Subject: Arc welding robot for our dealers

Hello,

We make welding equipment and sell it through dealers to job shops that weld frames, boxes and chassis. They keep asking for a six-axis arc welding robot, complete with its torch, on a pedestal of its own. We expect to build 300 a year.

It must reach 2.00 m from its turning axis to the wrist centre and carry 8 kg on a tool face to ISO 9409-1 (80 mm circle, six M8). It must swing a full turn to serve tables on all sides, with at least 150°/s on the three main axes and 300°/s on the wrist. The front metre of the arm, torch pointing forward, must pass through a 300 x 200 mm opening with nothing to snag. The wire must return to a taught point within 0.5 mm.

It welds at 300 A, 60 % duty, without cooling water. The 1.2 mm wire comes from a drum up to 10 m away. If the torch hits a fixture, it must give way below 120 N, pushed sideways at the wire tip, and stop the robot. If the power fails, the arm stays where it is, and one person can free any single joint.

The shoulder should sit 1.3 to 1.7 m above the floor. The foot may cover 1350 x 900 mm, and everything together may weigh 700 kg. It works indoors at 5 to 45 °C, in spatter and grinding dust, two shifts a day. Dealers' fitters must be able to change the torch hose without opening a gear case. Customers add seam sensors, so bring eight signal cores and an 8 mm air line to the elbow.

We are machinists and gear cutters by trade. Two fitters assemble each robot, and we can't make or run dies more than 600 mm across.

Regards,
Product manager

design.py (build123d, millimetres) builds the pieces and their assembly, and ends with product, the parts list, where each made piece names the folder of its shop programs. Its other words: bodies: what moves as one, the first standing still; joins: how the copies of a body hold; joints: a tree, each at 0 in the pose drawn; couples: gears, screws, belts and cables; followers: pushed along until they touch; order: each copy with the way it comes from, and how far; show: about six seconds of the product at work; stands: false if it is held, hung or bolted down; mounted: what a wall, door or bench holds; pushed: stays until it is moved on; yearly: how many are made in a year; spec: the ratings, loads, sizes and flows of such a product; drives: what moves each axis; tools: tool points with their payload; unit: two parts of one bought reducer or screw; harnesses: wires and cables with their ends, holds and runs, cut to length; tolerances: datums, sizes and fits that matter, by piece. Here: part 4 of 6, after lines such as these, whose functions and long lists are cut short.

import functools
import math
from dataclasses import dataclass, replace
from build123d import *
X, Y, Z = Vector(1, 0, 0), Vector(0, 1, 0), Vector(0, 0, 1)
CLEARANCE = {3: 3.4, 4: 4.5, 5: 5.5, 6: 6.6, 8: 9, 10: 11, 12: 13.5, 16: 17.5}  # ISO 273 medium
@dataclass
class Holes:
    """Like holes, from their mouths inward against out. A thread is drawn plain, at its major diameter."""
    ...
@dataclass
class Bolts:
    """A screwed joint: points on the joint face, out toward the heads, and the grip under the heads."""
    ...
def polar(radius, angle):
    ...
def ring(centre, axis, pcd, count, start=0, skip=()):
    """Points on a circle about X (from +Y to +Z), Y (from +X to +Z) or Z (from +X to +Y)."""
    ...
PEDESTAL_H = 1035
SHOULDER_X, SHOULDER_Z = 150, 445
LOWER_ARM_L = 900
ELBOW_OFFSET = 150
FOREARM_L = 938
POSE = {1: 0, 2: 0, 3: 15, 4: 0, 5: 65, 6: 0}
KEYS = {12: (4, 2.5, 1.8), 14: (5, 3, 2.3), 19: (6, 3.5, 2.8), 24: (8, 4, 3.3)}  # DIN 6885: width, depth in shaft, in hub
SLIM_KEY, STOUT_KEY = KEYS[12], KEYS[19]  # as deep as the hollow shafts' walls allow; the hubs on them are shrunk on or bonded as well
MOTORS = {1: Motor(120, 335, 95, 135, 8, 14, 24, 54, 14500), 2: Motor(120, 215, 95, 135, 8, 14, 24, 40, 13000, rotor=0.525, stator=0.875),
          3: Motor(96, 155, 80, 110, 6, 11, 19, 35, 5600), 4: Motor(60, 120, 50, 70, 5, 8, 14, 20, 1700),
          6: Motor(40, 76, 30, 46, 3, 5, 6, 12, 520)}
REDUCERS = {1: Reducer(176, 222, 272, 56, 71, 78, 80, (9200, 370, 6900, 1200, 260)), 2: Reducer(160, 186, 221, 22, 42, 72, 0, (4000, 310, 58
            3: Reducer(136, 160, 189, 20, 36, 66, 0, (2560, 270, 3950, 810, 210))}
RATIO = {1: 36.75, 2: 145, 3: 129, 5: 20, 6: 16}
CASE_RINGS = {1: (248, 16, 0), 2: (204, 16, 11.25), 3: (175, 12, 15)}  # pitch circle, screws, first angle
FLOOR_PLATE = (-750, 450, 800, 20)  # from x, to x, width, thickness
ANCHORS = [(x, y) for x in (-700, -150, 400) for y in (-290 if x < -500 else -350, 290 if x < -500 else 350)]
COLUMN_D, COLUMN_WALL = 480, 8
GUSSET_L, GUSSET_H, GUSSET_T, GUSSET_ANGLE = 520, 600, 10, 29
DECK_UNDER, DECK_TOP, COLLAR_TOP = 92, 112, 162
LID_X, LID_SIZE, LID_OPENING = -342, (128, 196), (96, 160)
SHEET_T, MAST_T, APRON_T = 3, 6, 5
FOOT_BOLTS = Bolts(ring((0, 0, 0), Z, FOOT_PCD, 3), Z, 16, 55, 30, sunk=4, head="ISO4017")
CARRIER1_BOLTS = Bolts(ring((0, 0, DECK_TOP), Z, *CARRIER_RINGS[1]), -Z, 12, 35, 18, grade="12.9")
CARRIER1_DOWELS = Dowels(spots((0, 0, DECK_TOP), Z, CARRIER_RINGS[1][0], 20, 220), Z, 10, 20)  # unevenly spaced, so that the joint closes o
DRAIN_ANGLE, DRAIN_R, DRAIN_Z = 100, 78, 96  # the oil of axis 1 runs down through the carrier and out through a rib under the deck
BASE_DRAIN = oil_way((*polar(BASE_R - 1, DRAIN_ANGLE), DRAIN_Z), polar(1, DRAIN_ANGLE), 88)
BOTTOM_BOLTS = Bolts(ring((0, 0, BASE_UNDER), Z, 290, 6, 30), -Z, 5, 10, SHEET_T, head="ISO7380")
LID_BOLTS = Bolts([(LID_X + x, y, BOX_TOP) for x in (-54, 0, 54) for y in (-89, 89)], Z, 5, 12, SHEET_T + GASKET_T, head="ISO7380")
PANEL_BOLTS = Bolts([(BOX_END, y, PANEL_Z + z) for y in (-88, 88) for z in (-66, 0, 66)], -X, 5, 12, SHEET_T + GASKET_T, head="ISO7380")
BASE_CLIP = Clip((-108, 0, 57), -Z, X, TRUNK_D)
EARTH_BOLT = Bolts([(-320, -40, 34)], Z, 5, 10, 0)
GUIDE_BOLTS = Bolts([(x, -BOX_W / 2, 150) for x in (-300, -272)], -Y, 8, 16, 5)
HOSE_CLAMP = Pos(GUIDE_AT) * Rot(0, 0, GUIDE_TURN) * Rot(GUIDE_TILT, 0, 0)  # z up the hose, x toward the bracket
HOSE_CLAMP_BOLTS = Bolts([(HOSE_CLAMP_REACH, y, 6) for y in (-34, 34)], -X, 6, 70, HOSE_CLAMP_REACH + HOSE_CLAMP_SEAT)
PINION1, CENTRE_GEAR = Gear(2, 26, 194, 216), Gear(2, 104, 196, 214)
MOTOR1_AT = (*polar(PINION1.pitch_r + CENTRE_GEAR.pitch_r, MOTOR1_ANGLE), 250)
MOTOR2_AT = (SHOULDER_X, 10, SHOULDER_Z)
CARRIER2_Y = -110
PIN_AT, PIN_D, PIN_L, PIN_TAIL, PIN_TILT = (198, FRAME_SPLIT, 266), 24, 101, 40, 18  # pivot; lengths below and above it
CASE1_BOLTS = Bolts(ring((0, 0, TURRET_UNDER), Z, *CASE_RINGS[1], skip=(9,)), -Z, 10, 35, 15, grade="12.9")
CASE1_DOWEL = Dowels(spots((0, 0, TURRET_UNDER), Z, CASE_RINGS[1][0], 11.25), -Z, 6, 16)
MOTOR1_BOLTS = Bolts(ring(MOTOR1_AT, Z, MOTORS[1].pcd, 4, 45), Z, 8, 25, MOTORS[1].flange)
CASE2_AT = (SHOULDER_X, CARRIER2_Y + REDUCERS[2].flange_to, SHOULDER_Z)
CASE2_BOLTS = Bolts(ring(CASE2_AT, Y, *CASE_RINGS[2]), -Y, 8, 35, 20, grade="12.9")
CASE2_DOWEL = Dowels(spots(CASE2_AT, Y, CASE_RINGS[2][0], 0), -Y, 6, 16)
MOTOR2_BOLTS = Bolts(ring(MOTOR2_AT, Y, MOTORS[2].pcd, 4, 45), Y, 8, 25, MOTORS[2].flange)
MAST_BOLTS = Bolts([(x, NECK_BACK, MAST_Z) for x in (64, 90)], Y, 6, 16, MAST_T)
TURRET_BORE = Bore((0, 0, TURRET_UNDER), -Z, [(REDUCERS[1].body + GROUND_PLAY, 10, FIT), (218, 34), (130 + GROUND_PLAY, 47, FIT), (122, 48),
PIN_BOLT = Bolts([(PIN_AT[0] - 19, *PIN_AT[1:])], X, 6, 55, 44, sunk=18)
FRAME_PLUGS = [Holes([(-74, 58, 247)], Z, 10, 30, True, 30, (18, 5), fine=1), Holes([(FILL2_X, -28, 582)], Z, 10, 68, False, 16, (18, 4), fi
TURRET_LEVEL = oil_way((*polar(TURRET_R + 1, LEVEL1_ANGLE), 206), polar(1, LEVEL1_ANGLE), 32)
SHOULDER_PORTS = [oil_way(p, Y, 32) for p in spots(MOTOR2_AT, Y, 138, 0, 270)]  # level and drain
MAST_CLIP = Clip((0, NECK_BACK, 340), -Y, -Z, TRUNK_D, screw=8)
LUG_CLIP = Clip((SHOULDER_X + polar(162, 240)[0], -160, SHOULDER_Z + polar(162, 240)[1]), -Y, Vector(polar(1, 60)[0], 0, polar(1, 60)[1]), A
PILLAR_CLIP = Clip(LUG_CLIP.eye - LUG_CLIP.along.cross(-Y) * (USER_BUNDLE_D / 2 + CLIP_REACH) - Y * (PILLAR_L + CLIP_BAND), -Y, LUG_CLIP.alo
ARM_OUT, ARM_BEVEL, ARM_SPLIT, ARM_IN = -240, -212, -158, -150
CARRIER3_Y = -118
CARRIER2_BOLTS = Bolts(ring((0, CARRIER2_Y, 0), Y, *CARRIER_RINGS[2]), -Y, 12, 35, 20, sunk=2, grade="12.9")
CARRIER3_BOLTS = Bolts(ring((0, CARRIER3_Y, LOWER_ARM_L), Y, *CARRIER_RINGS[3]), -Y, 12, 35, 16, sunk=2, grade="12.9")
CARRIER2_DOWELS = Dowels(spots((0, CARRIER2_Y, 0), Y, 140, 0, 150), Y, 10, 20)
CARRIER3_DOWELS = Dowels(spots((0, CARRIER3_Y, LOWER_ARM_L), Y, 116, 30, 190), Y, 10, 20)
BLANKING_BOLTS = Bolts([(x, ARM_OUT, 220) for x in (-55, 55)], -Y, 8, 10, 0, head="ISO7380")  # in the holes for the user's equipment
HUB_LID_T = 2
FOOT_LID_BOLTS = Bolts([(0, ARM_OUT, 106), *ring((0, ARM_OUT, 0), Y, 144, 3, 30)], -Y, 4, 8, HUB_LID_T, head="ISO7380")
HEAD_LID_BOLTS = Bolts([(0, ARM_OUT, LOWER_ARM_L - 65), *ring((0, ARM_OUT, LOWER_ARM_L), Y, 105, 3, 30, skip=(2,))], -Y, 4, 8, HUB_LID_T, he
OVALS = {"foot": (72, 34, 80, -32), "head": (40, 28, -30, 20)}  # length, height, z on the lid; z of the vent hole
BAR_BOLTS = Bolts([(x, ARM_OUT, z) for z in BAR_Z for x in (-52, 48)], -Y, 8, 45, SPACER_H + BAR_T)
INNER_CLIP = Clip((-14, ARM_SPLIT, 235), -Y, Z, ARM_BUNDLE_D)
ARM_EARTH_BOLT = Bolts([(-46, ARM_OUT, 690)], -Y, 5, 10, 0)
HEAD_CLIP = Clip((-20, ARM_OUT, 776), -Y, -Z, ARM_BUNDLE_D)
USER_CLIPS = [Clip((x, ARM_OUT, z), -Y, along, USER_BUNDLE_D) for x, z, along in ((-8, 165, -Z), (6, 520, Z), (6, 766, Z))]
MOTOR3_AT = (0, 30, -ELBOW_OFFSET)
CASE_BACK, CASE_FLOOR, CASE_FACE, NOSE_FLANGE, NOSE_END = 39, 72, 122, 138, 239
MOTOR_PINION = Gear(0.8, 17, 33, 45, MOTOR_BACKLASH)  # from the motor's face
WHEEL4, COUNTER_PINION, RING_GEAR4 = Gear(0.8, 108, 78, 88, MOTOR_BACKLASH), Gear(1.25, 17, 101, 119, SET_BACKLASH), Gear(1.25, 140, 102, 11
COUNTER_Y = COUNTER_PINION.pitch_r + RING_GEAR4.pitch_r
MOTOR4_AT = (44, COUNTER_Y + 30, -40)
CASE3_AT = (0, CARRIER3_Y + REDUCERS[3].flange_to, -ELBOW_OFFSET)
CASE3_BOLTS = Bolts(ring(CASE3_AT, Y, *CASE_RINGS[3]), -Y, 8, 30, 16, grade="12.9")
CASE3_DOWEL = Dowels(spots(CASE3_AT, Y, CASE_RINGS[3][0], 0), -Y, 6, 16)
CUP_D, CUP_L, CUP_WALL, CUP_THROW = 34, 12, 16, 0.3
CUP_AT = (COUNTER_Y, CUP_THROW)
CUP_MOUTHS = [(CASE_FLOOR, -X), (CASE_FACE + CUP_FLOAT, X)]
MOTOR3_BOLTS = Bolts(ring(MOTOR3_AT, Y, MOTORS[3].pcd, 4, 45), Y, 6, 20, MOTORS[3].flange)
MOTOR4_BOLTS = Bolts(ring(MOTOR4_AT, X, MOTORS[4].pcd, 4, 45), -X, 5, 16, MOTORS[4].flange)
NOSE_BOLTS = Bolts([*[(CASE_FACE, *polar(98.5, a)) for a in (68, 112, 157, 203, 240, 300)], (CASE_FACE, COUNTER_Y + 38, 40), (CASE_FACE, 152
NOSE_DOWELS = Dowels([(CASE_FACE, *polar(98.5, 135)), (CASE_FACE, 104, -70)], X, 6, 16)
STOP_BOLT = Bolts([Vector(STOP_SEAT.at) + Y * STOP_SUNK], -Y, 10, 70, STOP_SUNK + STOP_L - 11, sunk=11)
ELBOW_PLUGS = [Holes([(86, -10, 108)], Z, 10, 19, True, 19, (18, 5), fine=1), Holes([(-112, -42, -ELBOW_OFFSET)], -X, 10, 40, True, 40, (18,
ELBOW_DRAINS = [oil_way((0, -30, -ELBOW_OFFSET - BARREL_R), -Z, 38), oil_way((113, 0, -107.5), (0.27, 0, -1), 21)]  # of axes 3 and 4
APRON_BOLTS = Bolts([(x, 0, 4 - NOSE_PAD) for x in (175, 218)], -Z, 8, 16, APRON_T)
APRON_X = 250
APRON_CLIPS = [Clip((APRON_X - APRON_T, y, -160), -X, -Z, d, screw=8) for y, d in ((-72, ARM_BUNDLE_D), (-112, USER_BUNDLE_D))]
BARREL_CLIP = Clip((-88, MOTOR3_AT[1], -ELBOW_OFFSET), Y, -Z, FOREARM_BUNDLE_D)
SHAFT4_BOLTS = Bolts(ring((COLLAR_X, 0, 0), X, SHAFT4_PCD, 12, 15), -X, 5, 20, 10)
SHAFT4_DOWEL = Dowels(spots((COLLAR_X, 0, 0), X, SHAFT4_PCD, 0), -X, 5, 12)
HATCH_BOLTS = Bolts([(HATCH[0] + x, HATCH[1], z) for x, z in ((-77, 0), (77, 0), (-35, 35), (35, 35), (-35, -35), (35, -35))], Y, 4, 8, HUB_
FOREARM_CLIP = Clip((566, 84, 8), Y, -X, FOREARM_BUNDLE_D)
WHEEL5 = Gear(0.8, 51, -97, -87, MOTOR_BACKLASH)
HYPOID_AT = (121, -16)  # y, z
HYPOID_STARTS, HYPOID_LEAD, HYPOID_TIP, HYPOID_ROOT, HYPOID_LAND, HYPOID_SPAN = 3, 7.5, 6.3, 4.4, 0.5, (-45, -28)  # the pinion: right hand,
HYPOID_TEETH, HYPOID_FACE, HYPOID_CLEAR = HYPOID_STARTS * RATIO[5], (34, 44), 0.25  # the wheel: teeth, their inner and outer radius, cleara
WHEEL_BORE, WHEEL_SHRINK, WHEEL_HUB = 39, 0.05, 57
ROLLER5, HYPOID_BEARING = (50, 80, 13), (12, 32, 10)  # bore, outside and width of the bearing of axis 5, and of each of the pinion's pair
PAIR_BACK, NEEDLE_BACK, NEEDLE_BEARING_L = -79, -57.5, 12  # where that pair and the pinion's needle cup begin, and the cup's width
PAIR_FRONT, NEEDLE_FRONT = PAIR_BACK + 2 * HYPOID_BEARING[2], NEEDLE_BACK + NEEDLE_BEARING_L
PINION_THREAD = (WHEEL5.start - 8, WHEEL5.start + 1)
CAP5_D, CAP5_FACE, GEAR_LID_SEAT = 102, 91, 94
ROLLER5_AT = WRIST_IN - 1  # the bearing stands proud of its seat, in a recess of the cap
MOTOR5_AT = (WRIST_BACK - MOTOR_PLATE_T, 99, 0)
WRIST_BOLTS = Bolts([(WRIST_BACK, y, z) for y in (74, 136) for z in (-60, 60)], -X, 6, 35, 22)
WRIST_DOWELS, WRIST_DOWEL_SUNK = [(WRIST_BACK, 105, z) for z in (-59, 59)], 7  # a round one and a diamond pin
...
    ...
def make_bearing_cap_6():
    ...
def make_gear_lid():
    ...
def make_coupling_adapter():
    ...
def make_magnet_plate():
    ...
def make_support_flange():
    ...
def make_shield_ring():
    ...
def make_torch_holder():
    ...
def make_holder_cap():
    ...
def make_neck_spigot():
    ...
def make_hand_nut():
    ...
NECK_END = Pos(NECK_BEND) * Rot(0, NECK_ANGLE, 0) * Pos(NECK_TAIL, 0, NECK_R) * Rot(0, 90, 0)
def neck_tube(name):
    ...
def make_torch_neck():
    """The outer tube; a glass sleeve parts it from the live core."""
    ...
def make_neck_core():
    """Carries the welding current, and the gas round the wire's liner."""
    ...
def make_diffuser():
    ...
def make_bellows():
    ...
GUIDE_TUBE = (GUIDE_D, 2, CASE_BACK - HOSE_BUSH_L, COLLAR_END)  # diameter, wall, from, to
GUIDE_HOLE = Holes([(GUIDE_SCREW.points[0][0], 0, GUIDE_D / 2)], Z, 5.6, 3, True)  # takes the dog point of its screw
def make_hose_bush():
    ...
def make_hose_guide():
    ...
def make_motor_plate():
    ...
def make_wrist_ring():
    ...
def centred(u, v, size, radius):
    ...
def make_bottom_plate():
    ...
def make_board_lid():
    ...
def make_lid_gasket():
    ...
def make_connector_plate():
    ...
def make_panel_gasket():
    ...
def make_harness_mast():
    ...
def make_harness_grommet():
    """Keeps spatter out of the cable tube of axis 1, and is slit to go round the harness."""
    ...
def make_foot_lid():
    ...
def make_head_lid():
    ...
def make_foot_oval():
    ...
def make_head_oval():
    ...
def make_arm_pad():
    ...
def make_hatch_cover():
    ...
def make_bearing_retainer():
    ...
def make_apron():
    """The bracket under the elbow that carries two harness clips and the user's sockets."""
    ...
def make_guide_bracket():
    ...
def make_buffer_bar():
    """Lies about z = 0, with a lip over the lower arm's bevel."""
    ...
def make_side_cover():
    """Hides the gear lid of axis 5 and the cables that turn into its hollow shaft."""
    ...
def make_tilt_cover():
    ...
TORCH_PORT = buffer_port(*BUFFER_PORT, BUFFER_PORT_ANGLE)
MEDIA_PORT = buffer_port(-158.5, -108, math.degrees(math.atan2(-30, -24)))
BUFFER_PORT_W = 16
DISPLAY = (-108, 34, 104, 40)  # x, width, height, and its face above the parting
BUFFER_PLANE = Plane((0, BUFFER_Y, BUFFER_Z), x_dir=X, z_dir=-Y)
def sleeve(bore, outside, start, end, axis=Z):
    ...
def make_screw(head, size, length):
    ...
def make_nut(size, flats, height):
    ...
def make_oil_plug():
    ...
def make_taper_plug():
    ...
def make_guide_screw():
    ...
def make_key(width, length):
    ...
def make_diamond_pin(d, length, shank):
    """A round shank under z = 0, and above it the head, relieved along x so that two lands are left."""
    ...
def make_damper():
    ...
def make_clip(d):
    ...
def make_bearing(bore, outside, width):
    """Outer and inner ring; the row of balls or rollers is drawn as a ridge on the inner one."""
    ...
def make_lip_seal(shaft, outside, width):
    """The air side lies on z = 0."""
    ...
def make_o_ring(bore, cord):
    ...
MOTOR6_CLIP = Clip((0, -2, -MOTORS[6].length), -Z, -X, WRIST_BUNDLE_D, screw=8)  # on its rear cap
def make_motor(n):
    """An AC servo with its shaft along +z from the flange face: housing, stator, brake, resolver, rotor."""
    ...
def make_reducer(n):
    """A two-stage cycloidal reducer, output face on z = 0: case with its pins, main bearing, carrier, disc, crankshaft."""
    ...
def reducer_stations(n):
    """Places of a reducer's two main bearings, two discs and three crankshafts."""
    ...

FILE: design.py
def reducer_holes(n):
    """The holes in a reducer's case and those in its carrier, threads first, in its own coordinates."""
    g = REDUCERS[n]
    case, case_pin, carrier, pins = {1: (CASE1_BOLTS, CASE1_DOWEL, CARRIER1_BOLTS, CARRIER1_DOWELS), 2: (CASE2_BOLTS, CASE2_DOWEL, CARRIER2_BOLTS, CARRIER2_DOWELS),
                                     3: (CASE3_BOLTS, CASE3_DOWEL, CARRIER3_BOLTS, CARRIER3_DOWELS)}[n]
    case_at, carrier_at = {1: ((0, 0, 0), (0, 0, 0)), 2: (CASE2_AT, (0, 0, 0)), 3: (CASE3_AT, (0, 0, LOWER_ARM_L))}[n]

    def own(joint, centre, z):
        return [(*tuple(Plane(centre, x_dir=X, z_dir=-case.out).to_local_coords(p))[:2], z) for p in joint.points]

    flange = g.flange_to - g.flange_from
    drain = [Holes([(*polar(DRAIN_R, DRAIN_ANGLE), 0)], -Z, 8, 0.36 * g.length, True)] if n == 1 else []
    return ([Holes(ring((0, 0, g.flange_to), Z, *CASE_RINGS[n]), Z, CLEARANCE[case.size], flange, True), Holes(own(case_pin, case_at, g.flange_to), Z, case_pin.d, flange, True)],
            [Holes(own(carrier, carrier_at, 0), -Z, carrier.size, 22, thread=22, flat=True), Holes(own(pins, carrier_at, 0), -Z, pins.d, pins.seats.depth, flat=True), *drain])


def make_centre_gear():
    """The input wheel of reducer 1, in the base's coordinates."""
    with BuildPart() as gear:
        add(turned(stepped([(96, 172, CENTRE_GEAR.start), (2 * CENTRE_GEAR.tip_r, CENTRE_GEAR.start, CENTRE_GEAR.end), (111, CENTRE_GEAR.end, 217), (105.02, 217, 230)],
                           [(81, 172, 230)])))
        cut_teeth(CENTRE_GEAR, Z)
    return gear.part


def make_input_gear(n, reach):
    """The input pinion of reducer 2 or 3, in its motor's coordinates."""
    m = MOTORS[n]
    with BuildPart() as gear:
        add(turned(stepped([(m.shaft + 14, 8, m.stub + 4), (26, m.stub + 4, reach + 14)], [(m.shaft - 0.02, 8, m.stub + 1), (0, m.stub + 1, reach + 14)])))
        cut_keyway(Z, m.shaft, KEYS[m.shaft], 8, m.stub)
    return gear.part


NEEDLE_BEARING_BORE = 16  # shaft diameter, inside the needles
NEEDLE_BEARING_OD = 22  # outside diameter, once pressed in
NEEDLE_BEARING_NEEDLE = 2  # needle diameter
NEEDLE_BEARING_N = 22  # needles
NEEDLE_BEARING_WALL = 1.0  # cup wall


def make_needle_bearing_cup():
    with BuildPart() as cup:
        Cylinder(NEEDLE_BEARING_OD / 2, NEEDLE_BEARING_L)
        fillet(cup.edges().filter_by(GeomType.CIRCLE), 0.8 * NEEDLE_BEARING_WALL)  # drawn and rolled over
        Cylinder(NEEDLE_BEARING_OD / 2 - NEEDLE_BEARING_WALL, NEEDLE_BEARING_L - 2 * NEEDLE_BEARING_WALL, mode=Mode.SUBTRACT)
        Cylinder(NEEDLE_BEARING_BORE / 2 + 0.2 * NEEDLE_BEARING_NEEDLE, NEEDLE_BEARING_L, mode=Mode.SUBTRACT)  # the lips keep the cage in
    return Pos(0, 0, NEEDLE_BEARING_L / 2) * cup.part


def make_needle_bearing_needles():
    middle, room = (NEEDLE_BEARING_BORE + NEEDLE_BEARING_NEEDLE) / 2, NEEDLE_BEARING_L - 2 * NEEDLE_BEARING_WALL
    with BuildPart() as needles:
        Cylinder(middle + 0.25 * NEEDLE_BEARING_NEEDLE, room - 0.2)  # the cage
        Cylinder(middle - 0.2 * NEEDLE_BEARING_NEEDLE, room, mode=Mode.SUBTRACT)
        with PolarLocations(middle, NEEDLE_BEARING_N):
            Cylinder(NEEDLE_BEARING_NEEDLE / 2 - 0.01, room - 0.4 * NEEDLE_BEARING_NEEDLE - 0.6)
    return Pos(0, 0, NEEDLE_BEARING_L / 2) * needles.part


def thread_half(radius):
    """Half the thickness of the hypoid pinion's thread, along its axis."""
    return HYPOID_LAND / 2 + (HYPOID_TIP - radius) * math.tan(math.radians(20))


def make_hypoid_pinion():
    (start, end), radii = HYPOID_SPAN, (HYPOID_ROOT, (HYPOID_ROOT + HYPOID_TIP) / 2, HYPOID_TIP)
    pitch, twist = 360 / HYPOID_STARTS, 360 / HYPOID_LEAD
    with BuildSketch(at_x(start)) as threads:
        with BuildLine():
            for k in range(HYPOID_STARTS):
                middle = twist * start + pitch * k
                behind, ahead = ([polar(r, middle + side * twist * thread_half(r)) for r in radii] for side in (-1, 1))
                ThreePointArc(*behind)
                ThreePointArc(behind[2], polar(HYPOID_TIP, middle), ahead[2])
                ThreePointArc(*ahead)
                ThreePointArc(ahead[0], polar(HYPOID_ROOT, middle + pitch / 2), polar(HYPOID_ROOT, middle + pitch - twist * thread_half(HYPOID_ROOT)))
        make_face()
    with BuildPart() as pinion:
        add(turned([(0, PINION_THREAD[0]), *[(5, x) for x in PINION_THREAD], (6, PINION_THREAD[1]), (6, PAIR_FRONT + 1), (8, PAIR_FRONT + 1),
                    (8, NEEDLE_FRONT - 0.5), (6.6, start), (0, start)], X))
        cut_key_seat(*SHAFT_KEYS["hypoid"])
        add(Solid.extrude_linear_with_rotation(threads.sketch.face(), (start, 0, 0), X * (end - start), twist * (end - start)))
    return pinion.part


def hypoid_gap(radius, y):
    """The angles about axis 5, from Z toward X, between which a thread of the pinion sweeps through the wheel at a radius and a height."""
    up, rise, angles = y - HYPOID_AT[0], HYPOID_LEAD / math.tau, []
    for k in range(-40, 41):
        side = math.sqrt(HYPOID_TIP ** 2 - up ** 2) * k / 40
        z = HYPOID_AT[1] + side
        x = -math.sqrt(radius ** 2 - z ** 2)
        angles += [math.atan2(x, z) - (flank * thread_half(math.hypot(up, side)) - x + rise * math.atan2(side, up)) / (RATIO[5] * rise) for flank in (1, -1)]
    return min(angles), max(angles)


def make_hypoid_wheel():
    crest, root, (inner, outer) = HYPOID_AT[0] + HYPOID_ROOT + HYPOID_CLEAR, HYPOID_AT[0] + HYPOID_TIP + HYPOID_CLEAR, HYPOID_FACE
    heights, sections = (crest, (crest + root - 0.5) / 2, root - 0.5), []
    for radius in (inner + (outer - inner) * k / 4 for k in range(5)):
        gaps = [hypoid_gap(radius, y) for y in heights]
        flanks = [high for _, high in gaps], [low + math.tau / HYPOID_TEETH for low, _ in gaps]
        middle = (flanks[0][1] + flanks[1][1]) / 2
        left, right = ([(radius * math.tan(angle - middle), y) for angle, y in zip(flank, heights)] for flank in flanks)
        with BuildSketch(Plane(Rot(0, math.degrees(middle), 0) * Pos(0, 0, radius))) as tooth:
            with BuildLine():
                Spline(*left)
                Polyline(left[2], (left[2][0] - 0.2, root + 0.2), (right[2][0] + 0.2, root + 0.2), right[2])
                Spline(*right[::-1])
                Line(right[0], left[0])
            make_face()
        sections.append(tooth.sketch)
    with BuildPart() as tooth:
        loft(sections)
    with BuildPart() as wheel:
        add(turned([(WHEEL_BORE / 2, 112), (WHEEL_HUB / 2, 112), (WHEEL_HUB / 2, root, 1.5), (45, root), (45, 134), (28, 134), (28, 130), (WHEEL_BORE / 2, 130)], Y))
        cut_keyway(Y, WHEEL_BORE, STOUT_KEY, 112, 130)
        add([Rot(0, 360 * k / HYPOID_TEETH, 0) * tooth.part for k in range(HYPOID_TEETH)])
    return wheel.part


def make_planetary():
    """Case and output shaft of the gearhead on motor 6, along x. Its long nose holds the two bearings of the overhung pinion."""
    back, nose, key = FOOT_BACK - PLANETARY_L, PINION6.start - 1, KEYS[PLANETARY_SHAFT]
    with BuildPart() as case:
        add(turned(stepped([(PLANETARY_D, back, FOOT_BACK), (PLANETARY_NOSE - 0.02, FOOT_BACK, nose)], [(31, back, back + 19), (PLANETARY_SHAFT + 0.06, back + 19, nose)]), X))
        cut(Holes(PLANETARY_BOLTS.points, X, 3, 9, thread=9, flat=True), shift=(0, -MOTOR6_Y, 0))
    with BuildPart() as output:
        add(turned(stepped([(30, back + 2, back + 18.9), (PLANETARY_SHAFT, back + 18.9, PINION6_END)], [(6.4, back + 2, back + 13), (0, back + 13, PINION6_END)], 0.3), X))
        add(key_place(X, PLANETARY_SHAFT, key, (PINION6.start + PINION6_END) / 2).location * make_key(key[0], 16))
    return case.part, output.part


EARTH_BAR_HOLES = Holes([(0, p.Y - EARTH_BAR[1], 0) for p in EARTH_BAR_BOLTS.points], -X, 4, 9, True, 9)


def make_earth_bar():
    with BuildPart() as bar:
        extrude(Plane.YZ * centred(0, 0, (84, 9), 0), EARTH_BAR_HOLES.depth)
        cut(EARTH_BAR_HOLES)
        with Locations((EARTH_BAR_HOLES.depth / 2, 0, 5.5)):
            with GridLocations(1, EARTH_PITCH, 1, EARTH_WAYS):
                Cylinder(2.5, 3)
    return bar.part


def make_brake_release():
    """Six buttons, sunk in a collar so that none is pressed by chance."""
    with BuildPart() as unit:
        add(make_panel_fitting(44, 14, 24))
        extrude(at_z(14) * disc(0, 0, 39), -4, mode=Mode.SUBTRACT)
        with BuildSketch(at_z(10)):
            with PolarLocations(13, 6):
                Circle(4.5)
        extrude(amount=3)
    return unit.part


def make_panel_fitting(outside_d, outside_l, inside_l=16):
    """A round socket, coupling or button with an M16 x 1.5 shank; its shoulder lies on z = 0."""
    return turned(stepped([(PORT_D, -inside_l, 0), (22, 0, 3), (outside_d, 3, outside_l)]))


def make_power_socket():
    with BuildPart() as socket:
        extrude(centred(0, 0, (113, 43), 4), 4)
        extrude(centred(0, 0, (93, 43), 4), 28)
        extrude(centred(0, 0, (84, 34), 2), -10)
        with GridLocations(103, 32, 2, 2):
            Hole(CLEARANCE[4] / 2)
    return socket.part


def resolver_nets(n):
    """Three pairs, each with the drain wire of its screen."""
    return [net for pair in ("EXC", f"SIN{n}", f"COS{n}") for net in (f"{pair}_P", f"{pair}_N", "GND")]


def make_measurement_board():
    with BuildPart() as board:
        extrude(centred(0, 0, BOARD_SIZE, 0), BOARD_T)
        with Locations(*BOARD_HOLES):
            Hole(1.6)
    return board.part

def make_wire_drive():
    """The push-pull torch's drive: body, lid over its rolls, motor, and the motor's cap."""
    motor_axis = (DRIVE_X + 2, 0, 0)
    with BuildPart() as motor:
        extrude(at_z(-22) * oblong(DRIVE_X - 22, DRIVE_X + 26, -26, 26, 5), -38)
        extrude(at_z(-22) * disc(*motor_axis[:2], 24), 8)
    with BuildPart() as lid:
        add(drafted(oblong(318, 404, -19, 19, 9), at_z(24), 10, 7))
        add(turned([(0, 14), (12, 14), (8, 24), (0, 24)], Z, (390, 0, 0)))
        add(turned([(0, 14), (12, 14), (8, 24), (0, 24)], Z, (332, 0, 0)))
    cap = turned([(0, -61), (15, -61), (11, -66), (25, -66), (21, -96, 7), (0, -96)], Z, motor_axis)
    with BuildPart() as body:
        add(turned([(0, 236), (SHANK_D / 2, 236), (SHANK_D / 2, 274), (28, 274, 2), (28, 296, 3), (23, 302), (23, 408), (25, 412), (23, 428), (15, 428), (15, DRIVE_END),
                    (8, DRIVE_END), (8, 423), (2.1, 423), (2.1, 417), (0, 417)], X))
        for way in (1, -1):
            add(drafted(outline([(298, -20, 8), (322, -26, 12), (334, -66, 8), (392, -66, 8), (398, -24, 6), (416, -20, 8), (416, 24, 10), (310, 24, 12)]), Plane.XZ, way * 24, 5, 0))
        extrude(at_z(-22) * oblong(DRIVE_X - 22, DRIVE_X + 26, -30, 30), -38, mode=Mode.SUBTRACT)
        add(key_place(X, 16, (4, 1.8, 0), 428).location * make_key(3.9, 10))
        add([motor.part, lid.part, cap], mode=Mode.SUBTRACT)
    return body.part, lid.part, motor.part, cap


def port_stem(length):
    """The stem, with a square neck, by which the buffer's shells grip a coupling."""
    add(turned(stepped([(BUFFER_PORT_W + 6, -BUFFER_WALL - 3.2, -BUFFER_WALL - 0.25)])))
    extrude(at_z(1) * centred(0, 0, (BUFFER_PORT_W, BUFFER_PORT_W), 2), -BUFFER_WALL - 2)
    add(turned(stepped([(BUFFER_PORT_W + 10, 0.1, length)])))


TORCH_SOCKET_L, WIRE_INLET_L, CUFF_L = 126, 48, 26
LINER_GUIDE = -56  # the inner end of the inlet's bore, through which the liner slides
STEM_L, COUPLING_FOOT_W = STEM_REACH + STEM_D, 11
COUPLING_FEET = replace(COUPLING_BOLTS.tapped, points=[(MEDIA_PORT.inverse() * Pos(p)).position for p in COUPLING_BOLTS.points])
BYPASS_TOP = Pos(0, 0, 58) * Rot(0, -86, 0) * Pos(0, 0, 30)
BYPASS_FOOT, MEDIA_INLET = (Pos(0, 0, 62) * Rot(0, a, 0) * Pos(0, 0, 28) for a in (104, -17))


def hose_cuff(d, root):
    return turned([(0, -root), (d / 2, -root), (d / 2, 10), (d / 2 + 3, CUFF_L), (d / 2 + 1, CUFF_L), (d / 2 - 2, 10), (d / 2 - 2, 0), (0, 0)])


def make_torch_socket():
    """Central connector of the torch hose, with the branch that brings current and gas, and its locking ring."""
    with BuildPart() as socket:
        port_stem(6)
        add(turned(stepped([(STEM_D - 0.1, -STEM_L, -BUFFER_WALL - 1)])))
        add(turned(stepped([(54, 4, 92), (44, 92, TORCH_SOCKET_L)], edge=1)))
        add(Pos(0, 0, TORCH_SOCKET_L) * hose_cuff(44, 10))
        add(BYPASS_TOP * hose_cuff(50, 28))
    with BuildPart() as lock:
        extrude(at_z(122) * (belt([((0, 0), 29), ((0, 56), 8)]) + belt([((0, 0), 29), ((-44, 0), 8)]) - disc(0, 0, 44)), 14)
    return socket.part, lock.part


def make_media_coupling():
    with BuildPart() as coupling:
        port_stem(50)
        with Locations((0, 0, 62)):
            Sphere(27, rotation=(90, 0, 0))
        add([mouth * hose_cuff(50, 20) for mouth in (BYPASS_FOOT, MEDIA_INLET)])
        track = [(0, -10), *[(p.X, p.Z) for p in COUPLING_FEET.points]]
        for span in zip(track, track[1:]):
            extrude(Plane.XZ * belt([(p, COUPLING_FOOT_W / 2 + 1) for p in span]), 10, both=True)
        for p in COUPLING_FEET.points:
            extrude(at_y(p.Y) * disc(p.X, p.Z, COUPLING_FOOT_W), p.Y)
        cut(COUPLING_FEET)
    return coupling.part


def make_wire_inlet():
    with BuildPart() as inlet:
        port_stem(12)
        add(turned(stepped([(11, LINER_GUIDE, 10), (18, 10, WIRE_INLET_L)])))
        add(sleeve(0, 6.6, LINER_GUIDE, WIRE_INLET_L), mode=Mode.SUBTRACT)
    return inlet.part


def make_buffer_display():
    """Display and loop sensor in one housing, with a rim that lies behind the lid."""
    x, width, height, face = DISPLAY
    with BuildPart() as display:
        extrude(BUFFER_PLANE.offset(face) * centred(x, 0, (width, height), 4), -22)
        extrude(BUFFER_PLANE.offset(face) * centred(x, 0, (20, 20), 2), -face - 8)
        extrude(BUFFER_PLANE.offset(face - BUFFER_WALL) * centred(x, 0, (width + 8, height + 8), 5), -3)
    return display.part


# ---- Where the links stand

WORLD = Location()
BASE = Pos(0, 0, PEDESTAL_H)
FRAME = BASE * Rot(0, 0, POSE[1])
ARM = FRAME * Pos(SHOULDER_X, 0, SHOULDER_Z) * Rot(0, POSE[2], 0)
ELBOW = ARM * Pos(0, 0, LOWER_ARM_L) * Rot(0, POSE[3], 0) * Pos(0, 0, ELBOW_OFFSET)
FORE = ELBOW * Rot(POSE[4], 0, 0)
WRIST = FORE * Pos(FOREARM_L, 0, 0)
TILT = WRIST * Rot(0, POSE[5], 0)
TOOL = TILT * Rot(POSE[6], 0, 0)


def put(link, at, out, first=None):
    """A piece's place with its z along out."""
    return link * Plane(Vector(at), x_dir=first, z_dir=out).location


def spot(link, *at):
    return [round(v, 3) for v in (link * Pos(*at)).position]


def way(link, direction):
    return [round(v, 6) for v in (link * Pos(Vector(direction))).position - link.position]


def meshed(gear, phase, mate, line):
    """The turn that puts a mate's gap on a gear's tooth; line points from the gear to the mate."""
    angle = math.degrees(math.atan2(line[1], line[0]))
    return angle + 180 + ((angle - phase) * gear.teeth / 360 % 1 + 0.5) * 360 / mate.teeth


COUNTER_TURN = meshed(RING_GEAR4, 0, COUNTER_PINION, (1, 0))
HYPOID_TURN = RATIO[5] * POSE[5]
ROTOR_TURN = {1: -meshed(CENTRE_GEAR, 0, PINION1, MOTOR1_AT) + 90, 2: 0, 3: 0, 6: 0,
              4: meshed(WHEEL4, COUNTER_TURN, MOTOR_PINION, (MOTOR4_AT[1] - COUNTER_Y, MOTOR4_AT[2])),
              5: meshed(WHEEL5, HYPOID_TURN, MOTOR_PINION, (MOTOR5_AT[1] - HYPOID_AT[0], -HYPOID_AT[1]))}
MOTOR = {1: put(FRAME, MOTOR1_AT, -Z, Y), 2: put(FRAME, MOTOR2_AT, -Y, -X), 3: put(ELBOW, MOTOR3_AT, -Y, -Z), 4: put(ELBOW, MOTOR4_AT, X, Y),
         5: put(WRIST, MOTOR5_AT, X, Y), 6: put(TILT, (FOOT_BACK - PLANETARY_L, MOTOR6_Y, 0), X, Y)}
ROTOR = {n: MOTOR[n] * Rot(0, 0, ROTOR_TURN[n]) for n in MOTOR}
REDUCER = {1: FRAME * Pos(0, 0, DECK_TOP), 2: put(ARM, (0, CARRIER2_Y, 0), Y, X), 3: put(ARM, (0, CARRIER3_Y, LOWER_ARM_L), Y, X)}
CASE3 = put(ELBOW, (0, CARRIER3_Y, -ELBOW_OFFSET), Y, X)
COUNTER = ELBOW * Pos(0, COUNTER_Y, 0) * Rot(COUNTER_TURN, 0, 0)
HYPOID = WRIST * Pos(0, *HYPOID_AT) * Rot(HYPOID_TURN, 0, 0)
CUPS = [put(ELBOW, (x, *CUP_AT), out, Z) for x, out in CUP_MOUTHS]
GEARHEAD = TILT * Pos(0, MOTOR6_Y, 0)
OUTPUT6 = GEARHEAD * Rot(meshed(RING_GEAR6, 0, PINION6, (1, 0)), 0, 0)
STEM_POST_PLACE = put(ARM * TORCH_PORT, (0, BUFFER_HALF, -STEM_REACH), -Y, Z)

CLIPS = {"base": ("stand", BASE, BASE_CLIP), "mast": ("frame", FRAME, MAST_CLIP), "battery": ("stand", BASE, BATTERY_CLIP), "lug": ("frame", FRAME, LUG_CLIP),
         "inner": ("lower arm", ARM, INNER_CLIP), "head": ("lower arm", ARM, HEAD_CLIP), "apron": ("elbow", ELBOW, APRON_CLIPS[0]), "user 4": ("elbow", ELBOW, APRON_CLIPS[1]),
         **{f"user {k + 1}": ("lower arm", ARM, clip) for k, clip in enumerate(USER_CLIPS)},
         "barrel": ("elbow", ELBOW, BARREL_CLIP), "pillar": ("frame", FRAME, PILLAR_CLIP), "forearm": ("forearm", FORE, FOREARM_CLIP),
         "wrist": ("forearm", WRIST, WRIST_CLIP), "tilt": ("tilt", MOTOR[6], MOTOR6_CLIP)}
JOINTS = {
    "feet": ("stand", BASE, Bolts(FOOT_BOLTS.points, Z, 16, FOOT_BOLTS.length, FOOT_BOLTS.grip + 3, head="ISO4017")),
    "carrier 1": ("stand", BASE, CARRIER1_BOLTS), "bottom": ("stand", BASE, BOTTOM_BOLTS), "lid": ("stand", BASE, LID_BOLTS), "panel": ("stand", BASE, PANEL_BOLTS),
    "earth": ("stand", BASE, EARTH_BOLT), "guide": ("stand", BASE, GUIDE_BOLTS), "hose clamp": ("stand", BASE * HOSE_CLAMP, HOSE_CLAMP_BOLTS),
    "socket": ("stand", BASE, SOCKET_BOLTS), "standoffs": ("stand", BASE, BOARD_BOLTS[0]), "board": ("stand", BASE, BOARD_BOLTS[1]),
    "earth bar": ("stand", BASE, EARTH_BAR_BOLTS),
    "case 1": ("frame", FRAME, CASE1_BOLTS), "motor 1": ("frame", FRAME, MOTOR1_BOLTS), "case 2": ("frame", FRAME, CASE2_BOLTS), "motor 2": ("frame", FRAME, MOTOR2_BOLTS),
    "mast": ("frame", FRAME, MAST_BOLTS), "pin": ("frame", FRAME, PIN_BOLT),
    "carrier 2": ("lower arm", ARM, CARRIER2_BOLTS), "carrier 3": ("lower arm", ARM, CARRIER3_BOLTS), "foot lid": ("lower arm", ARM, FOOT_LID_BOLTS),
    "head lid": ("lower arm", ARM, HEAD_LID_BOLTS), "pad": ("lower arm", ARM, PAD_BOLT), "bars": ("lower arm", ARM, BAR_BOLTS),
    "arm earth": ("lower arm", ARM, ARM_EARTH_BOLT), "stem post": ("lower arm", ARM, STEM_POST_BOLT), "coupling": ("lower arm", ARM, COUPLING_BOLTS),
    "buffer": ("lower arm", ARM, BUFFER_BOLTS), "shells": ("lower arm", ARM, SHELL_BOLTS), "blanking": ("lower arm", ARM, BLANKING_BOLTS),
    "case 3": ("elbow", ELBOW, CASE3_BOLTS), "motor 3": ("elbow", ELBOW, MOTOR3_BOLTS), "motor 4": ("elbow", ELBOW, MOTOR4_BOLTS), "nose": ("elbow", ELBOW, NOSE_BOLTS),
    "stop": ("elbow", ELBOW, STOP_BOLT), "apron": ("elbow", ELBOW, APRON_BOLTS),
    "shaft 4": ("forearm", FORE, SHAFT4_BOLTS), "hatch": ("forearm", FORE, HATCH_BOLTS), "wrist": ("forearm", WRIST, WRIST_BOLTS), "motor 5": ("forearm", WRIST, MOTOR5_BOLTS),
    "cap 5": ("forearm", WRIST, CAP5_BOLTS), "gear lid": ("forearm", WRIST, GEAR_LID_BOLTS), "retainer": ("forearm", WRIST, RETAINER_BOLTS),
    "side cover": ("forearm", WRIST, SIDE_COVER_BOLTS),
    "tilt": ("tilt", TILT, TILT_BOLTS), "gearhead": ("tilt", TILT, PLANETARY_BOLTS), "ring": ("tilt", TILT, RING_BOLTS), "cap 6": ("tilt", TILT, CAP6_BOLTS),
    "tilt cover": ("tilt", TILT, TILT_COVER_BOLTS),
    "tool": ("flange", TOOL, TOOL_BOLTS), "magnets": ("flange", TOOL, MAGNET_BOLTS), "holder": ("flange", TOOL, HOLDER_BOLTS), "clamp": ("flange", TOOL, CLAMP_BOLTS),
    **{f"{name} clip": (body, link, clip.bolt) for name, (body, link, clip) in CLIPS.items() if clip is not LUG_CLIP},
}
# Dowelled joints: body, link, pins, and the piece that they are pressed into. Where the screws carry the load by friction, a spigot or one round pin locates, and a diamond pin sets the angle
PINNED = {
    "carrier 1": ("stand", BASE, CARRIER1_DOWELS.round, "Base"), "diamond 1": ("stand", BASE, CARRIER1_DOWELS.diamond(), "Base"),
    "case 1": ("frame", FRAME, CASE1_DOWEL.diamond(TURRET_BORE.at), "Frame"), "case 2": ("frame", FRAME, CASE2_DOWEL.diamond(CASE2_AT), "Frame"),
    "carrier 2": ("lower arm", ARM, CARRIER2_DOWELS.round, "Lower arm"), "diamond 2": ("lower arm", ARM, CARRIER2_DOWELS.diamond(), "Lower arm"),
    "carrier 3": ("lower arm", ARM, CARRIER3_DOWELS.round, "Lower arm"), "diamond 3": ("lower arm", ARM, CARRIER3_DOWELS.diamond(), "Lower arm"),
    "case 3": ("elbow", ELBOW, CASE3_DOWEL.diamond(CASE3_AT), "Elbow housing"), "nose": ("elbow", ELBOW, NOSE_DOWELS.round, "Elbow housing"),
    "nose diamond": ("elbow", ELBOW, NOSE_DOWELS.diamond(), "Elbow housing"), "shaft 4": ("forearm", FORE, SHAFT4_DOWEL, "Forearm"),
    "tilt": ("tilt", TILT, TILT_DOWELS, "Tilt shaft"), "ring": ("tilt", TILT, RING_DOWEL, "Tilt housing"), "tool": ("flange", TOOL, TOOL_DOWEL, "Tool flange"),
}
# Level, drain and second plugs: body, link, oil ways
OIL_WAYS = {"stand": (BASE, [BASE_DRAIN]), "frame": (FRAME, [TURRET_LEVEL, *SHOULDER_PORTS]), "elbow": (ELBOW, ELBOW_DRAINS), "forearm": (WRIST, [WRIST_DRAIN]), "tilt": (TILT, RING_PORTS)}
TAPER_PLUGS = [(body, link * holes.places[0] * Pos(0, 0, -1)) for body, (link, ways) in OIL_WAYS.items() for holes in ways]
SCREW_KINDS = {"ISO4762": "Cap screw", "ISO7380": "Button screw", "ISO4017": "Bolt"}


def screw_piece(bolts):
    return f"{SCREW_KINDS[bolts.head]} M{bolts.size}x{bolts.length}"


def all_screws(piece):
    return [link * seat * make_screw(b.head, b.size, b.length) for _, link, b in JOINTS.values() if screw_piece(b) == piece for seat in b.seats]


def numbered(table, piece_of, joints):
    """The names of the fasteners of some joints of a table."""
    names, count = [], {}
    for joint, (_, _, fasteners, *_) in table.items():
        for _ in fasteners.points:
            piece = piece_of(fasteners)
            count[piece] = count.get(piece, 0) + 1
            if joint in joints:
                names.append(f"{piece}-{count[piece]}")
    return names


def screws(*joints):
    return numbered(JOINTS, screw_piece, joints)


def dowel_piece(pins):
    return f"{'Diamond pin' if pins.toward else 'Dowel'} {pins.d}x{pins.length}"


def dowels(*joints):
    return numbered(PINNED, dowel_piece, joints)


def all_dowels(d, length):
    pin = sleeve(0, d, 0, length)
    return [put(link, p, pins.out) * Pos(0, 0, -length / 2) * pin for _, link, pins, _ in PINNED.values() if dowel_piece(pins) == f"Dowel {d}x{length}" for p in pins.points]


def all_diamond_pins(d, length):
    pin = make_diamond_pin(d, length, length / 2)
    return [put(link, pins.points[0], pins.out, pins.toward) * pin for _, link, pins, _ in PINNED.values() if dowel_piece(pins) == f"Diamond pin {d}x{length}"]


def all_clips(d):
    return [link * clip.place * make_clip(d) for _, link, clip in CLIPS.values() if clip.d == d]


def clip_name(name):
    d = CLIPS[name][2].d
    return f"Clip {d}-{[other for other in CLIPS if CLIPS[other][2].d == d].index(name) + 1}"


def motor_parts(n):
    """The names of a motor's parts; axes 4 and 5 have the same motor."""
    return [f"Motor {4 if n == 5 else n} {part}-{2 if n == 5 else 1}" for part in ("housing", "stator", "brake", "resolver", "rotor")]


def key_at(link, n):
    return link * key_place(*SHAFT_KEYS[n][:4]).location


if __name__ == "__main__":
    roller5, roller6, thin4, centre = make_bearing(*ROLLER5), make_bearing(60, 90, 13), make_bearing(100, 125, 13), make_bearing(105, 130, 13)
    small, angular = (sleeve(17.5, 28, 0, 8), sleeve(12, 17.1, 0, 8)), make_bearing(*HYPOID_BEARING)
    thin_places = [put(ELBOW, (x, 0, 0), X) for x in (124, 195)]
    small_places = [put(COUNTER, (x, 0, 0), X) for x in (64, CASE_FACE)]
    angular_places = [put(HYPOID, (x, 0, 0), X) for x in (PAIR_BACK + HYPOID_BEARING[2], PAIR_BACK)]
    jack_places = [link * at * Pos(0, 0, 6 - jack_screw_holes(n).depth) for link, n in ((FORE, 4), (TILT, 5), (TOOL, 6)) for at in jack_screw_holes(n).places]
    plug_places = [link * h.places[0] * Pos(0, 0, -h.sunk[1]) for link, holes in ((FRAME, FRAME_PLUGS), (ELBOW, ELBOW_PLUGS), (WRIST, [WRIST_PLUG])) for h in holes]
    panel = {name: put(BASE, (PANEL_FACE, *port), -X) for name, port in PANEL_PORTS.items()}
    apron = {name: put(ELBOW, (APRON_X, *port), X) for name, port in APRON_PORTS.items()}
    gusset, damper, bar, spacer, motor_pinion = make_gusset(), make_damper(), make_buffer_bar(), make_spacer(), make_motor_pinion()
    planetary, wire_drive, torch_socket = make_planetary(), make_wire_drive(), make_torch_socket()
    assembly = Compound(children=[
        WORLD * make_floor_plate(),  # Floor plate-1
        Pos(0, 0, FLOOR_PLATE[3]) * make_column(),  # Column-1
        *[Rot(0, 0, 180 + side * GUSSET_ANGLE) * Pos(COLUMN_D / 2, GUSSET_T / 2, FLOOR_PLATE[3]) * Rot(90, 0, 0) * gusset for side in (1, -1)],  # Gusset
        BASE * make_top_plate(),  # Top plate-1
        *[Pos(x, y, FLOOR_PLATE[3]) * make_screw("ISO4017", 20, 20) for x, y in ANCHORS],  # Floor anchor
        *[BASE * Pos(p) * make_guide_sleeve() for p in FOOT_BOLTS.points[1:]],  # Guide sleeve
        *[BASE * seat * sleeve(17, 30, 0, 3) for seat in FOOT_BOLTS.seats],  # Foot washer
        BASE * make_base(),  # Base-1
        BASE * make_cable_tube(),  # Cable tube-1
        BASE * make_bottom_plate(),  # Bottom plate-1
        BASE * make_lid_gasket(),  # Lid gasket-1
        BASE * make_board_lid(),  # Board lid-1
        *[BASE * Pos(p) * make_nut(3, 5.5, STANDOFF_H) for p in BOARD_BOLTS[1].points],  # Standoff
        BASE * Pos(LID_X, 0, LID_UNDER - STANDOFF_H) * Rot(180, 0, 0) * make_measurement_board(),  # Measurement board-1
        BASE * Pos(BATTERY_CLIP.centre) * sleeve(0, BATTERY_CLIP.d, -26, 26),  # Battery pack-1
        BASE * make_panel_gasket(),  # Panel gasket-1
        BASE * make_connector_plate(),  # Connector plate-1
        put(BASE, (PANEL_FACE, *POWER_SOCKET), -X, Y) * make_power_socket(),  # Power socket-1
        panel["signal"] * make_panel_fitting(17, 18),  # Signal socket-1
        panel["brake"] * make_brake_release(),  # Brake release switch-1
        BASE * Pos(EARTH_BAR) * make_earth_bar(),  # Earth bar-1
        *[place * make_panel_fitting(12, 6) for place in (panel["user"], apron["user"])],  # User socket
        *[place * make_panel_fitting(11, 6) for place in (panel["air"], apron["air"])],  # Air coupling
        *[place * Pos(0, 0, -t - 3) * make_nut(PORT_D, 19, 3) for t, ports in ((SHEET_T, panel), (APRON_T, apron)) for place in ports.values()],  # Panel nut
        BASE * make_guide_bracket(),  # Guide bracket-1
        *[put(BASE * HOSE_CLAMP, p, -X) * make_clamp_post() for p in HOSE_CLAMP_BOLTS.points],  # Clamp post
        *[BASE * HOSE_CLAMP * Rot(0, 0, angle) * make_clamp_half() for angle in (0, 180)],  # Clamp half
        FRAME * make_frame(),  # Frame-1
        FRAME * make_centre_gear(),  # Reducer 1 centre gear-1
        FRAME * Pos(*MOTOR1_AT[:2]) * Rot(0, 0, 90 - ROTOR_TURN[1]) * make_pinion_1(),  # Pinion 1-1
        FRAME * Pos(0, 0, 217) * centre[0],  # Centre bearing outer ring-1
        FRAME * Pos(0, 0, 217) * centre[1],  # Centre bearing inner ring-1
        put(FRAME, (0, 0, 241), -Z) * make_lip_seal(80, 100, 10),  # Lip seal 80-1
        FRAME * Pos(PIN_AT) * make_stop_pin(),  # Stop pin-1
        FRAME * make_harness_mast(),  # Harness mast-1
        FRAME * make_harness_grommet(),  # Harness grommet-1
        MOTOR[2] * make_input_gear(2, MOTOR2_AT[1] - CARRIER2_Y - REDUCERS[2].length),  # Reducer 2 input gear-1
        MOTOR[3] * make_input_gear(3, MOTOR3_AT[1] - CARRIER3_Y - REDUCERS[3].length),  # Reducer 3 input gear-1
        REDUCER[1] * make_reducer(1)[0],  # Reducer 1 case-1
        *[REDUCER[1] * at * make_reducer(1)[1] for at in reducer_stations(1)[0]],  # Reducer 1 main bearing

        REDUCER[1] * make_reducer(1)[2],  # Reducer 1 carrier-1
        *[REDUCER[1] * at * make_reducer(1)[3] for at in reducer_stations(1)[1]],  # Reducer 1 disc
        *[REDUCER[1] * at * make_reducer(1)[4] for at in reducer_stations(1)[2]],  # Reducer 1 crankshaft
        REDUCER[2] * make_reducer(2)[0],  # Reducer 2 case-1
        *[REDUCER[2] * at * make_reducer(2)[1] for at in reducer_stations(2)[0]],  # Reducer 2 main bearing
        REDUCER[2] * make_reducer(2)[2],  # Reducer 2 carrier-1
        *[REDUCER[2] * at * make_reducer(2)[3] for at in reducer_stations(2)[1]],  # Reducer 2 disc
        *[REDUCER[2] * at * make_reducer(2)[4] for at in reducer_stations(2)[2]],  # Reducer 2 crankshaft
        CASE3 * make_reducer(3)[0],  # Reducer 3 case-1
        *[CASE3 * at * make_reducer(3)[1] for at in reducer_stations(3)[0]],  # Reducer 3 main bearing
        REDUCER[3] * make_reducer(3)[2],  # Reducer 3 carrier-1
        *[REDUCER[3] * at * make_reducer(3)[3] for at in reducer_stations(3)[1]],  # Reducer 3 disc
        *[REDUCER[3] * at * make_reducer(3)[4] for at in reducer_stations(3)[2]],  # Reducer 3 crankshaft
        MOTOR[1] * make_motor(1)[0],  # Motor 1 housing-1
        MOTOR[1] * make_motor(1)[1],  # Motor 1 stator-1
        MOTOR[1] * make_motor(1)[2],  # Motor 1 brake-1
        MOTOR[1] * make_motor(1)[3],  # Motor 1 resolver-1
        ROTOR[1] * make_motor(1)[4],  # Motor 1 rotor-1
        MOTOR[2] * make_motor(2)[0],  # Motor 2 housing-1
        MOTOR[2] * make_motor(2)[1],  # Motor 2 stator-1
        MOTOR[2] * make_motor(2)[2],  # Motor 2 brake-1
        MOTOR[2] * make_motor(2)[3],  # Motor 2 resolver-1
        ROTOR[2] * make_motor(2)[4],  # Motor 2 rotor-1
        MOTOR[3] * make_motor(3)[0],  # Motor 3 housing-1
        MOTOR[3] * make_motor(3)[1],  # Motor 3 stator-1
        MOTOR[3] * make_motor(3)[2],  # Motor 3 brake-1
        MOTOR[3] * make_motor(3)[3],  # Motor 3 resolver-1
        ROTOR[3] * make_motor(3)[4],  # Motor 3 rotor-1
        *[MOTOR[n] * make_motor(4)[0] for n in (4, 5)],  # Motor 4 housing
        *[MOTOR[n] * make_motor(4)[1] for n in (4, 5)],  # Motor 4 stator
        *[MOTOR[n] * make_motor(4)[2] for n in (4, 5)],  # Motor 4 brake
        *[MOTOR[n] * make_motor(4)[3] for n in (4, 5)],  # Motor 4 resolver
        *[ROTOR[n] * make_motor(4)[4] for n in (4, 5)],  # Motor 4 rotor
        MOTOR[6] * make_motor(6)[0],  # Motor 6 housing-1
        MOTOR[6] * make_motor(6)[1],  # Motor 6 stator-1
        MOTOR[6] * make_motor(6)[2],  # Motor 6 brake-1
        MOTOR[6] * make_motor(6)[3],  # Motor 6 resolver-1
        ROTOR[6] * make_motor(6)[4],  # Motor 6 rotor-1
        *[MOTOR[n] * Pos(0, 0, 5.5) * make_o_ring(88, 3.5) for n in (1, 2)],  # O-ring 88
        MOTOR[3] * Pos(0, 0, 5.5) * make_o_ring(73, 3.5),  # O-ring 73-1
        *[MOTOR[n] * Pos(0, 0, 4.8) * make_o_ring(46, 2) for n in (4, 5)],  # O-ring 46
        BASE * Pos(0, 0, sum(TUBE_GROOVE[1:]) / 2) * make_o_ring(75, 2.5),  # O-ring 75-1
        *[link * seat * damper for link, seats in ((FRAME, shoulder_damper_seats()), (ARM, elbow_damper_seats())) for seat in seats],  # Damper
        *[place * make_oil_plug() for place in plug_places],  # Oil plug
        *[place * make_taper_plug() for _, place in TAPER_PLUGS],  # Taper plug
        ARM * make_lower_arm(),  # Lower arm-1
        ARM * make_foot_lid(),  # Foot lid-1
        ARM * make_head_lid(),  # Head lid-1
        put(ARM, (0, ARM_OUT - HUB_LID_T, OVALS["foot"][2]), -Y, X) * make_foot_oval(),  # Foot oval-1
        put(ARM, (0, ARM_OUT - HUB_LID_T, LOWER_ARM_L + OVALS["head"][2]), -Y, X) * make_head_oval(),  # Head oval-1
        ARM * arm_pad_seat() * make_arm_pad(),  # Arm pad-1
        ELBOW * make_elbow_housing(),  # Elbow housing-1
        ELBOW * make_elbow_nose(),  # Elbow nose-1
        *[place * make_eccentric_cup() for place in CUPS],  # Eccentric cup
        *[place * Pos(0, 0, CUP_L + CUP_WALL) * make_nut(8, 13, 6.8) for place in CUPS],  # Cup nut
        put(ELBOW, STOP_BOLT.points[0], -Y) * make_stop_sleeve(),  # Stop sleeve-1
        ELBOW * make_apron(),  # Apron-1
        ELBOW * make_hose_guide(),  # Hose guide-1
        *[put(ELBOW, (x, 0, 0), out) * make_hose_bush() for x, out in zip(GUIDE_TUBE[2:], (-X, X))],  # Hose bush
        ELBOW * Pos(GUIDE_HOLE.points[0]) * make_guide_screw(),  # Guide screw-1
        *[place * thin4[0] for place in thin_places],  # Axis 4 bearing outer ring
        *[place * thin4[1] for place in thin_places],  # Axis 4 bearing inner ring
        *[place * small[0] for place in small_places],  # Bearing 6001 outer ring
        *[place * small[1] for place in small_places],  # Bearing 6001 inner ring
        *[place * angular[0] for place in angular_places],  # Hypoid bearing outer ring
        *[place * angular[1] for place in angular_places],  # Hypoid bearing inner ring
        put(HYPOID, (NEEDLE_BACK, 0, 0), X) * make_needle_bearing_cup(),  # Needle bearing cup-1
        put(HYPOID, (NEEDLE_BACK, 0, 0), X) * make_needle_bearing_needles(),  # Needle bearing needles-1
        *[place * sleeve(0, 3, -6, 0) for place in jack_places],  # Jack screw
        put(ELBOW, (60, 0, 0), X) * make_lip_seal(95, 115, 12),  # Lip seal 95-1
        put(ELBOW, (221, 0, 0), -X) * make_lip_seal(110, 130, 12),  # Lip seal 110-1
        *[ROTOR[n] * motor_pinion for n in (4, 5)],  # Motor pinion
        *[ROTOR[n] * PINION_SET_SCREW.places[0] * sleeve(0, 4, -4, 0) for n in (4, 5)],  # Set screw
        COUNTER * make_countershaft(),  # Countershaft-1
        COUNTER * make_wheel_4(),  # Wheel 4-1
        key_at(COUNTER, "counter") * make_key(5, 12),  # Key 5-1
        *[key_at(link, n) * make_key(4, 14) for link, n in ((TOOL, 6), (HYPOID, "hypoid"))],  # Key 4
        key_at(FORE, 4) * make_key(6, 18),  # Key 6x18-1
        key_at(TILT, 5) * make_key(6, 16),  # Key 6x16-1
        FORE * make_hollow_shaft(),  # Hollow shaft-1
        FORE * make_ring_gear_4(),  # Ring gear 4-1
        FORE * make_lock_ring_4(),  # Lock ring 4-1
        FORE * make_forearm(),  # Forearm-1
        FORE * make_hatch_cover(),  # Hatch cover-1
        WRIST * make_motor_plate(),  # Motor plate-1
        put(WRIST, WRIST_DOWELS[0], -X) * sleeve(0, 6, 0, 24).moved(Pos(0, 0, -WRIST_DOWEL_SUNK)),  # Dowel 6x24-1
        put(WRIST, WRIST_DOWELS[1], -X, Z) * make_diamond_pin(6, 24, WRIST_DOWEL_SUNK),  # Diamond pin 6x24-1
        WRIST * make_wrist_housing(),  # Wrist housing-1
        HYPOID * make_hypoid_pinion(),  # Hypoid pinion-1
        HYPOID * make_wheel_5(),  # Wheel 5-1
        *[put(HYPOID, (x, 0, 0), X) * sleeve(12, 17, 0, 1) for x in (PAIR_FRONT, PAIR_BACK - 1)],  # Shim ring
        put(TILT, (0, 111, 0), Y) * sleeve(ROLLER5[0], WHEEL_HUB, 0, 1),  # Wheel shim-1
        put(HYPOID, (WHEEL5.start, 0, 0), -X) * make_nut(10, 16, 5),  # Pinion nut-1
        WRIST * make_bearing_retainer(),  # Bearing retainer-1
        put(WRIST, (0, ROLLER5_AT, 0), Y) * roller5[0],  # Axis 5 bearing outer ring-1
        put(TILT, (0, ROLLER5_AT, 0), Y) * roller5[1],  # Axis 5 bearing inner ring-1
        WRIST * make_bearing_cap_5(),  # Bearing cap 5-1
        put(WRIST, (0, CAP5_FACE, 0), Y) * make_lip_seal(60, 70, 7),  # Lip seal 60-1
        WRIST * make_gear_lid(),  # Gear lid-1
        put(WRIST, (0, 147, 0), -Y) * make_lip_seal(30, 40, 7),  # Lip seal 30-1
        WRIST * make_side_cover(),  # Side cover-1
        TILT * make_tilt_shaft(),  # Tilt shaft-1
        TILT * make_hypoid_wheel(),  # Hypoid wheel-1
        TILT * make_lock_ring_5(),  # Lock ring 5-1
        TILT * make_tilt_housing(),  # Tilt housing-1
        TILT * make_tilt_cover(),  # Tilt cover-1
        GEARHEAD * planetary[0],  # Gearhead case-1
        OUTPUT6 * planetary[1],  # Gearhead output-1
        OUTPUT6 * make_pinion_6(),  # Pinion 6-1
        put(TILT, (122, 0, 0), X) * make_lip_seal(55, 68, 8),  # Lip seal 55-1
        TILT * make_wrist_ring(),  # Wrist ring-1
        put(TILT, (RING_FACE, 0, 0), -X) * roller6[0],  # Axis 6 bearing outer ring-1
        put(TOOL, (RING_FACE, 0, 0), -X) * roller6[1],  # Axis 6 bearing inner ring-1
        TILT * make_bearing_cap_6(),  # Bearing cap 6-1
        put(TILT, (CAP6_FACE, 0, 0), -X) * make_lip_seal(70, 85, 8),  # Lip seal 70-1
        TOOL * make_tool_flange(),  # Tool flange-1
        TOOL * make_ring_gear_6(),  # Ring gear 6-1
        TOOL * make_lock_ring_6(),  # Lock ring 6-1
        TOOL * make_coupling_adapter(),  # Coupling adapter-1
        TOOL * make_magnet_plate(),  # Magnet plate-1
        *[put(TOOL, p, -X) * sleeve(0, MAGNET_D, 0, MAGNET_H) for p in MAGNET_POCKETS.points],  # Magnet
        *[TOOL * Pos(p) * Sphere(BALL_D / 2) for p in BALL_SEATS],  # Locating ball
        TOOL * make_support_flange(),  # Support flange-1
        *[TOOL * Pos(p) * sleeve(0, 3.94, MAGNET_FACE, 254, X) for p in SWITCHES],  # Collision switch
        TOOL * make_torch_holder(),  # Torch holder-1
        TOOL * make_holder_cap(),  # Holder cap-1
        TOOL * make_shield_ring(),  # Shield ring-1
        TOOL * make_bellows(),  # Bellows-1
        TOOL * wire_drive[0],  # Wire drive body-1
        TOOL * wire_drive[1],  # Wire drive lid-1
        TOOL * wire_drive[2],  # Wire drive motor-1
        TOOL * wire_drive[3],  # Wire drive cap-1
        TOOL * make_neck_spigot(),  # Neck spigot-1
        TOOL * make_hand_nut(),  # Hand nut-1
        TOOL * make_torch_neck(),  # Torch neck-1
        TOOL * neck_tube("sleeve"),  # Neck sleeve-1
        TOOL * make_neck_core(),  # Neck core-1
        TOOL * neck_tube("liner"),  # Neck liner-1
        TOOL * NECK_END * make_diffuser(),  # Diffuser-1
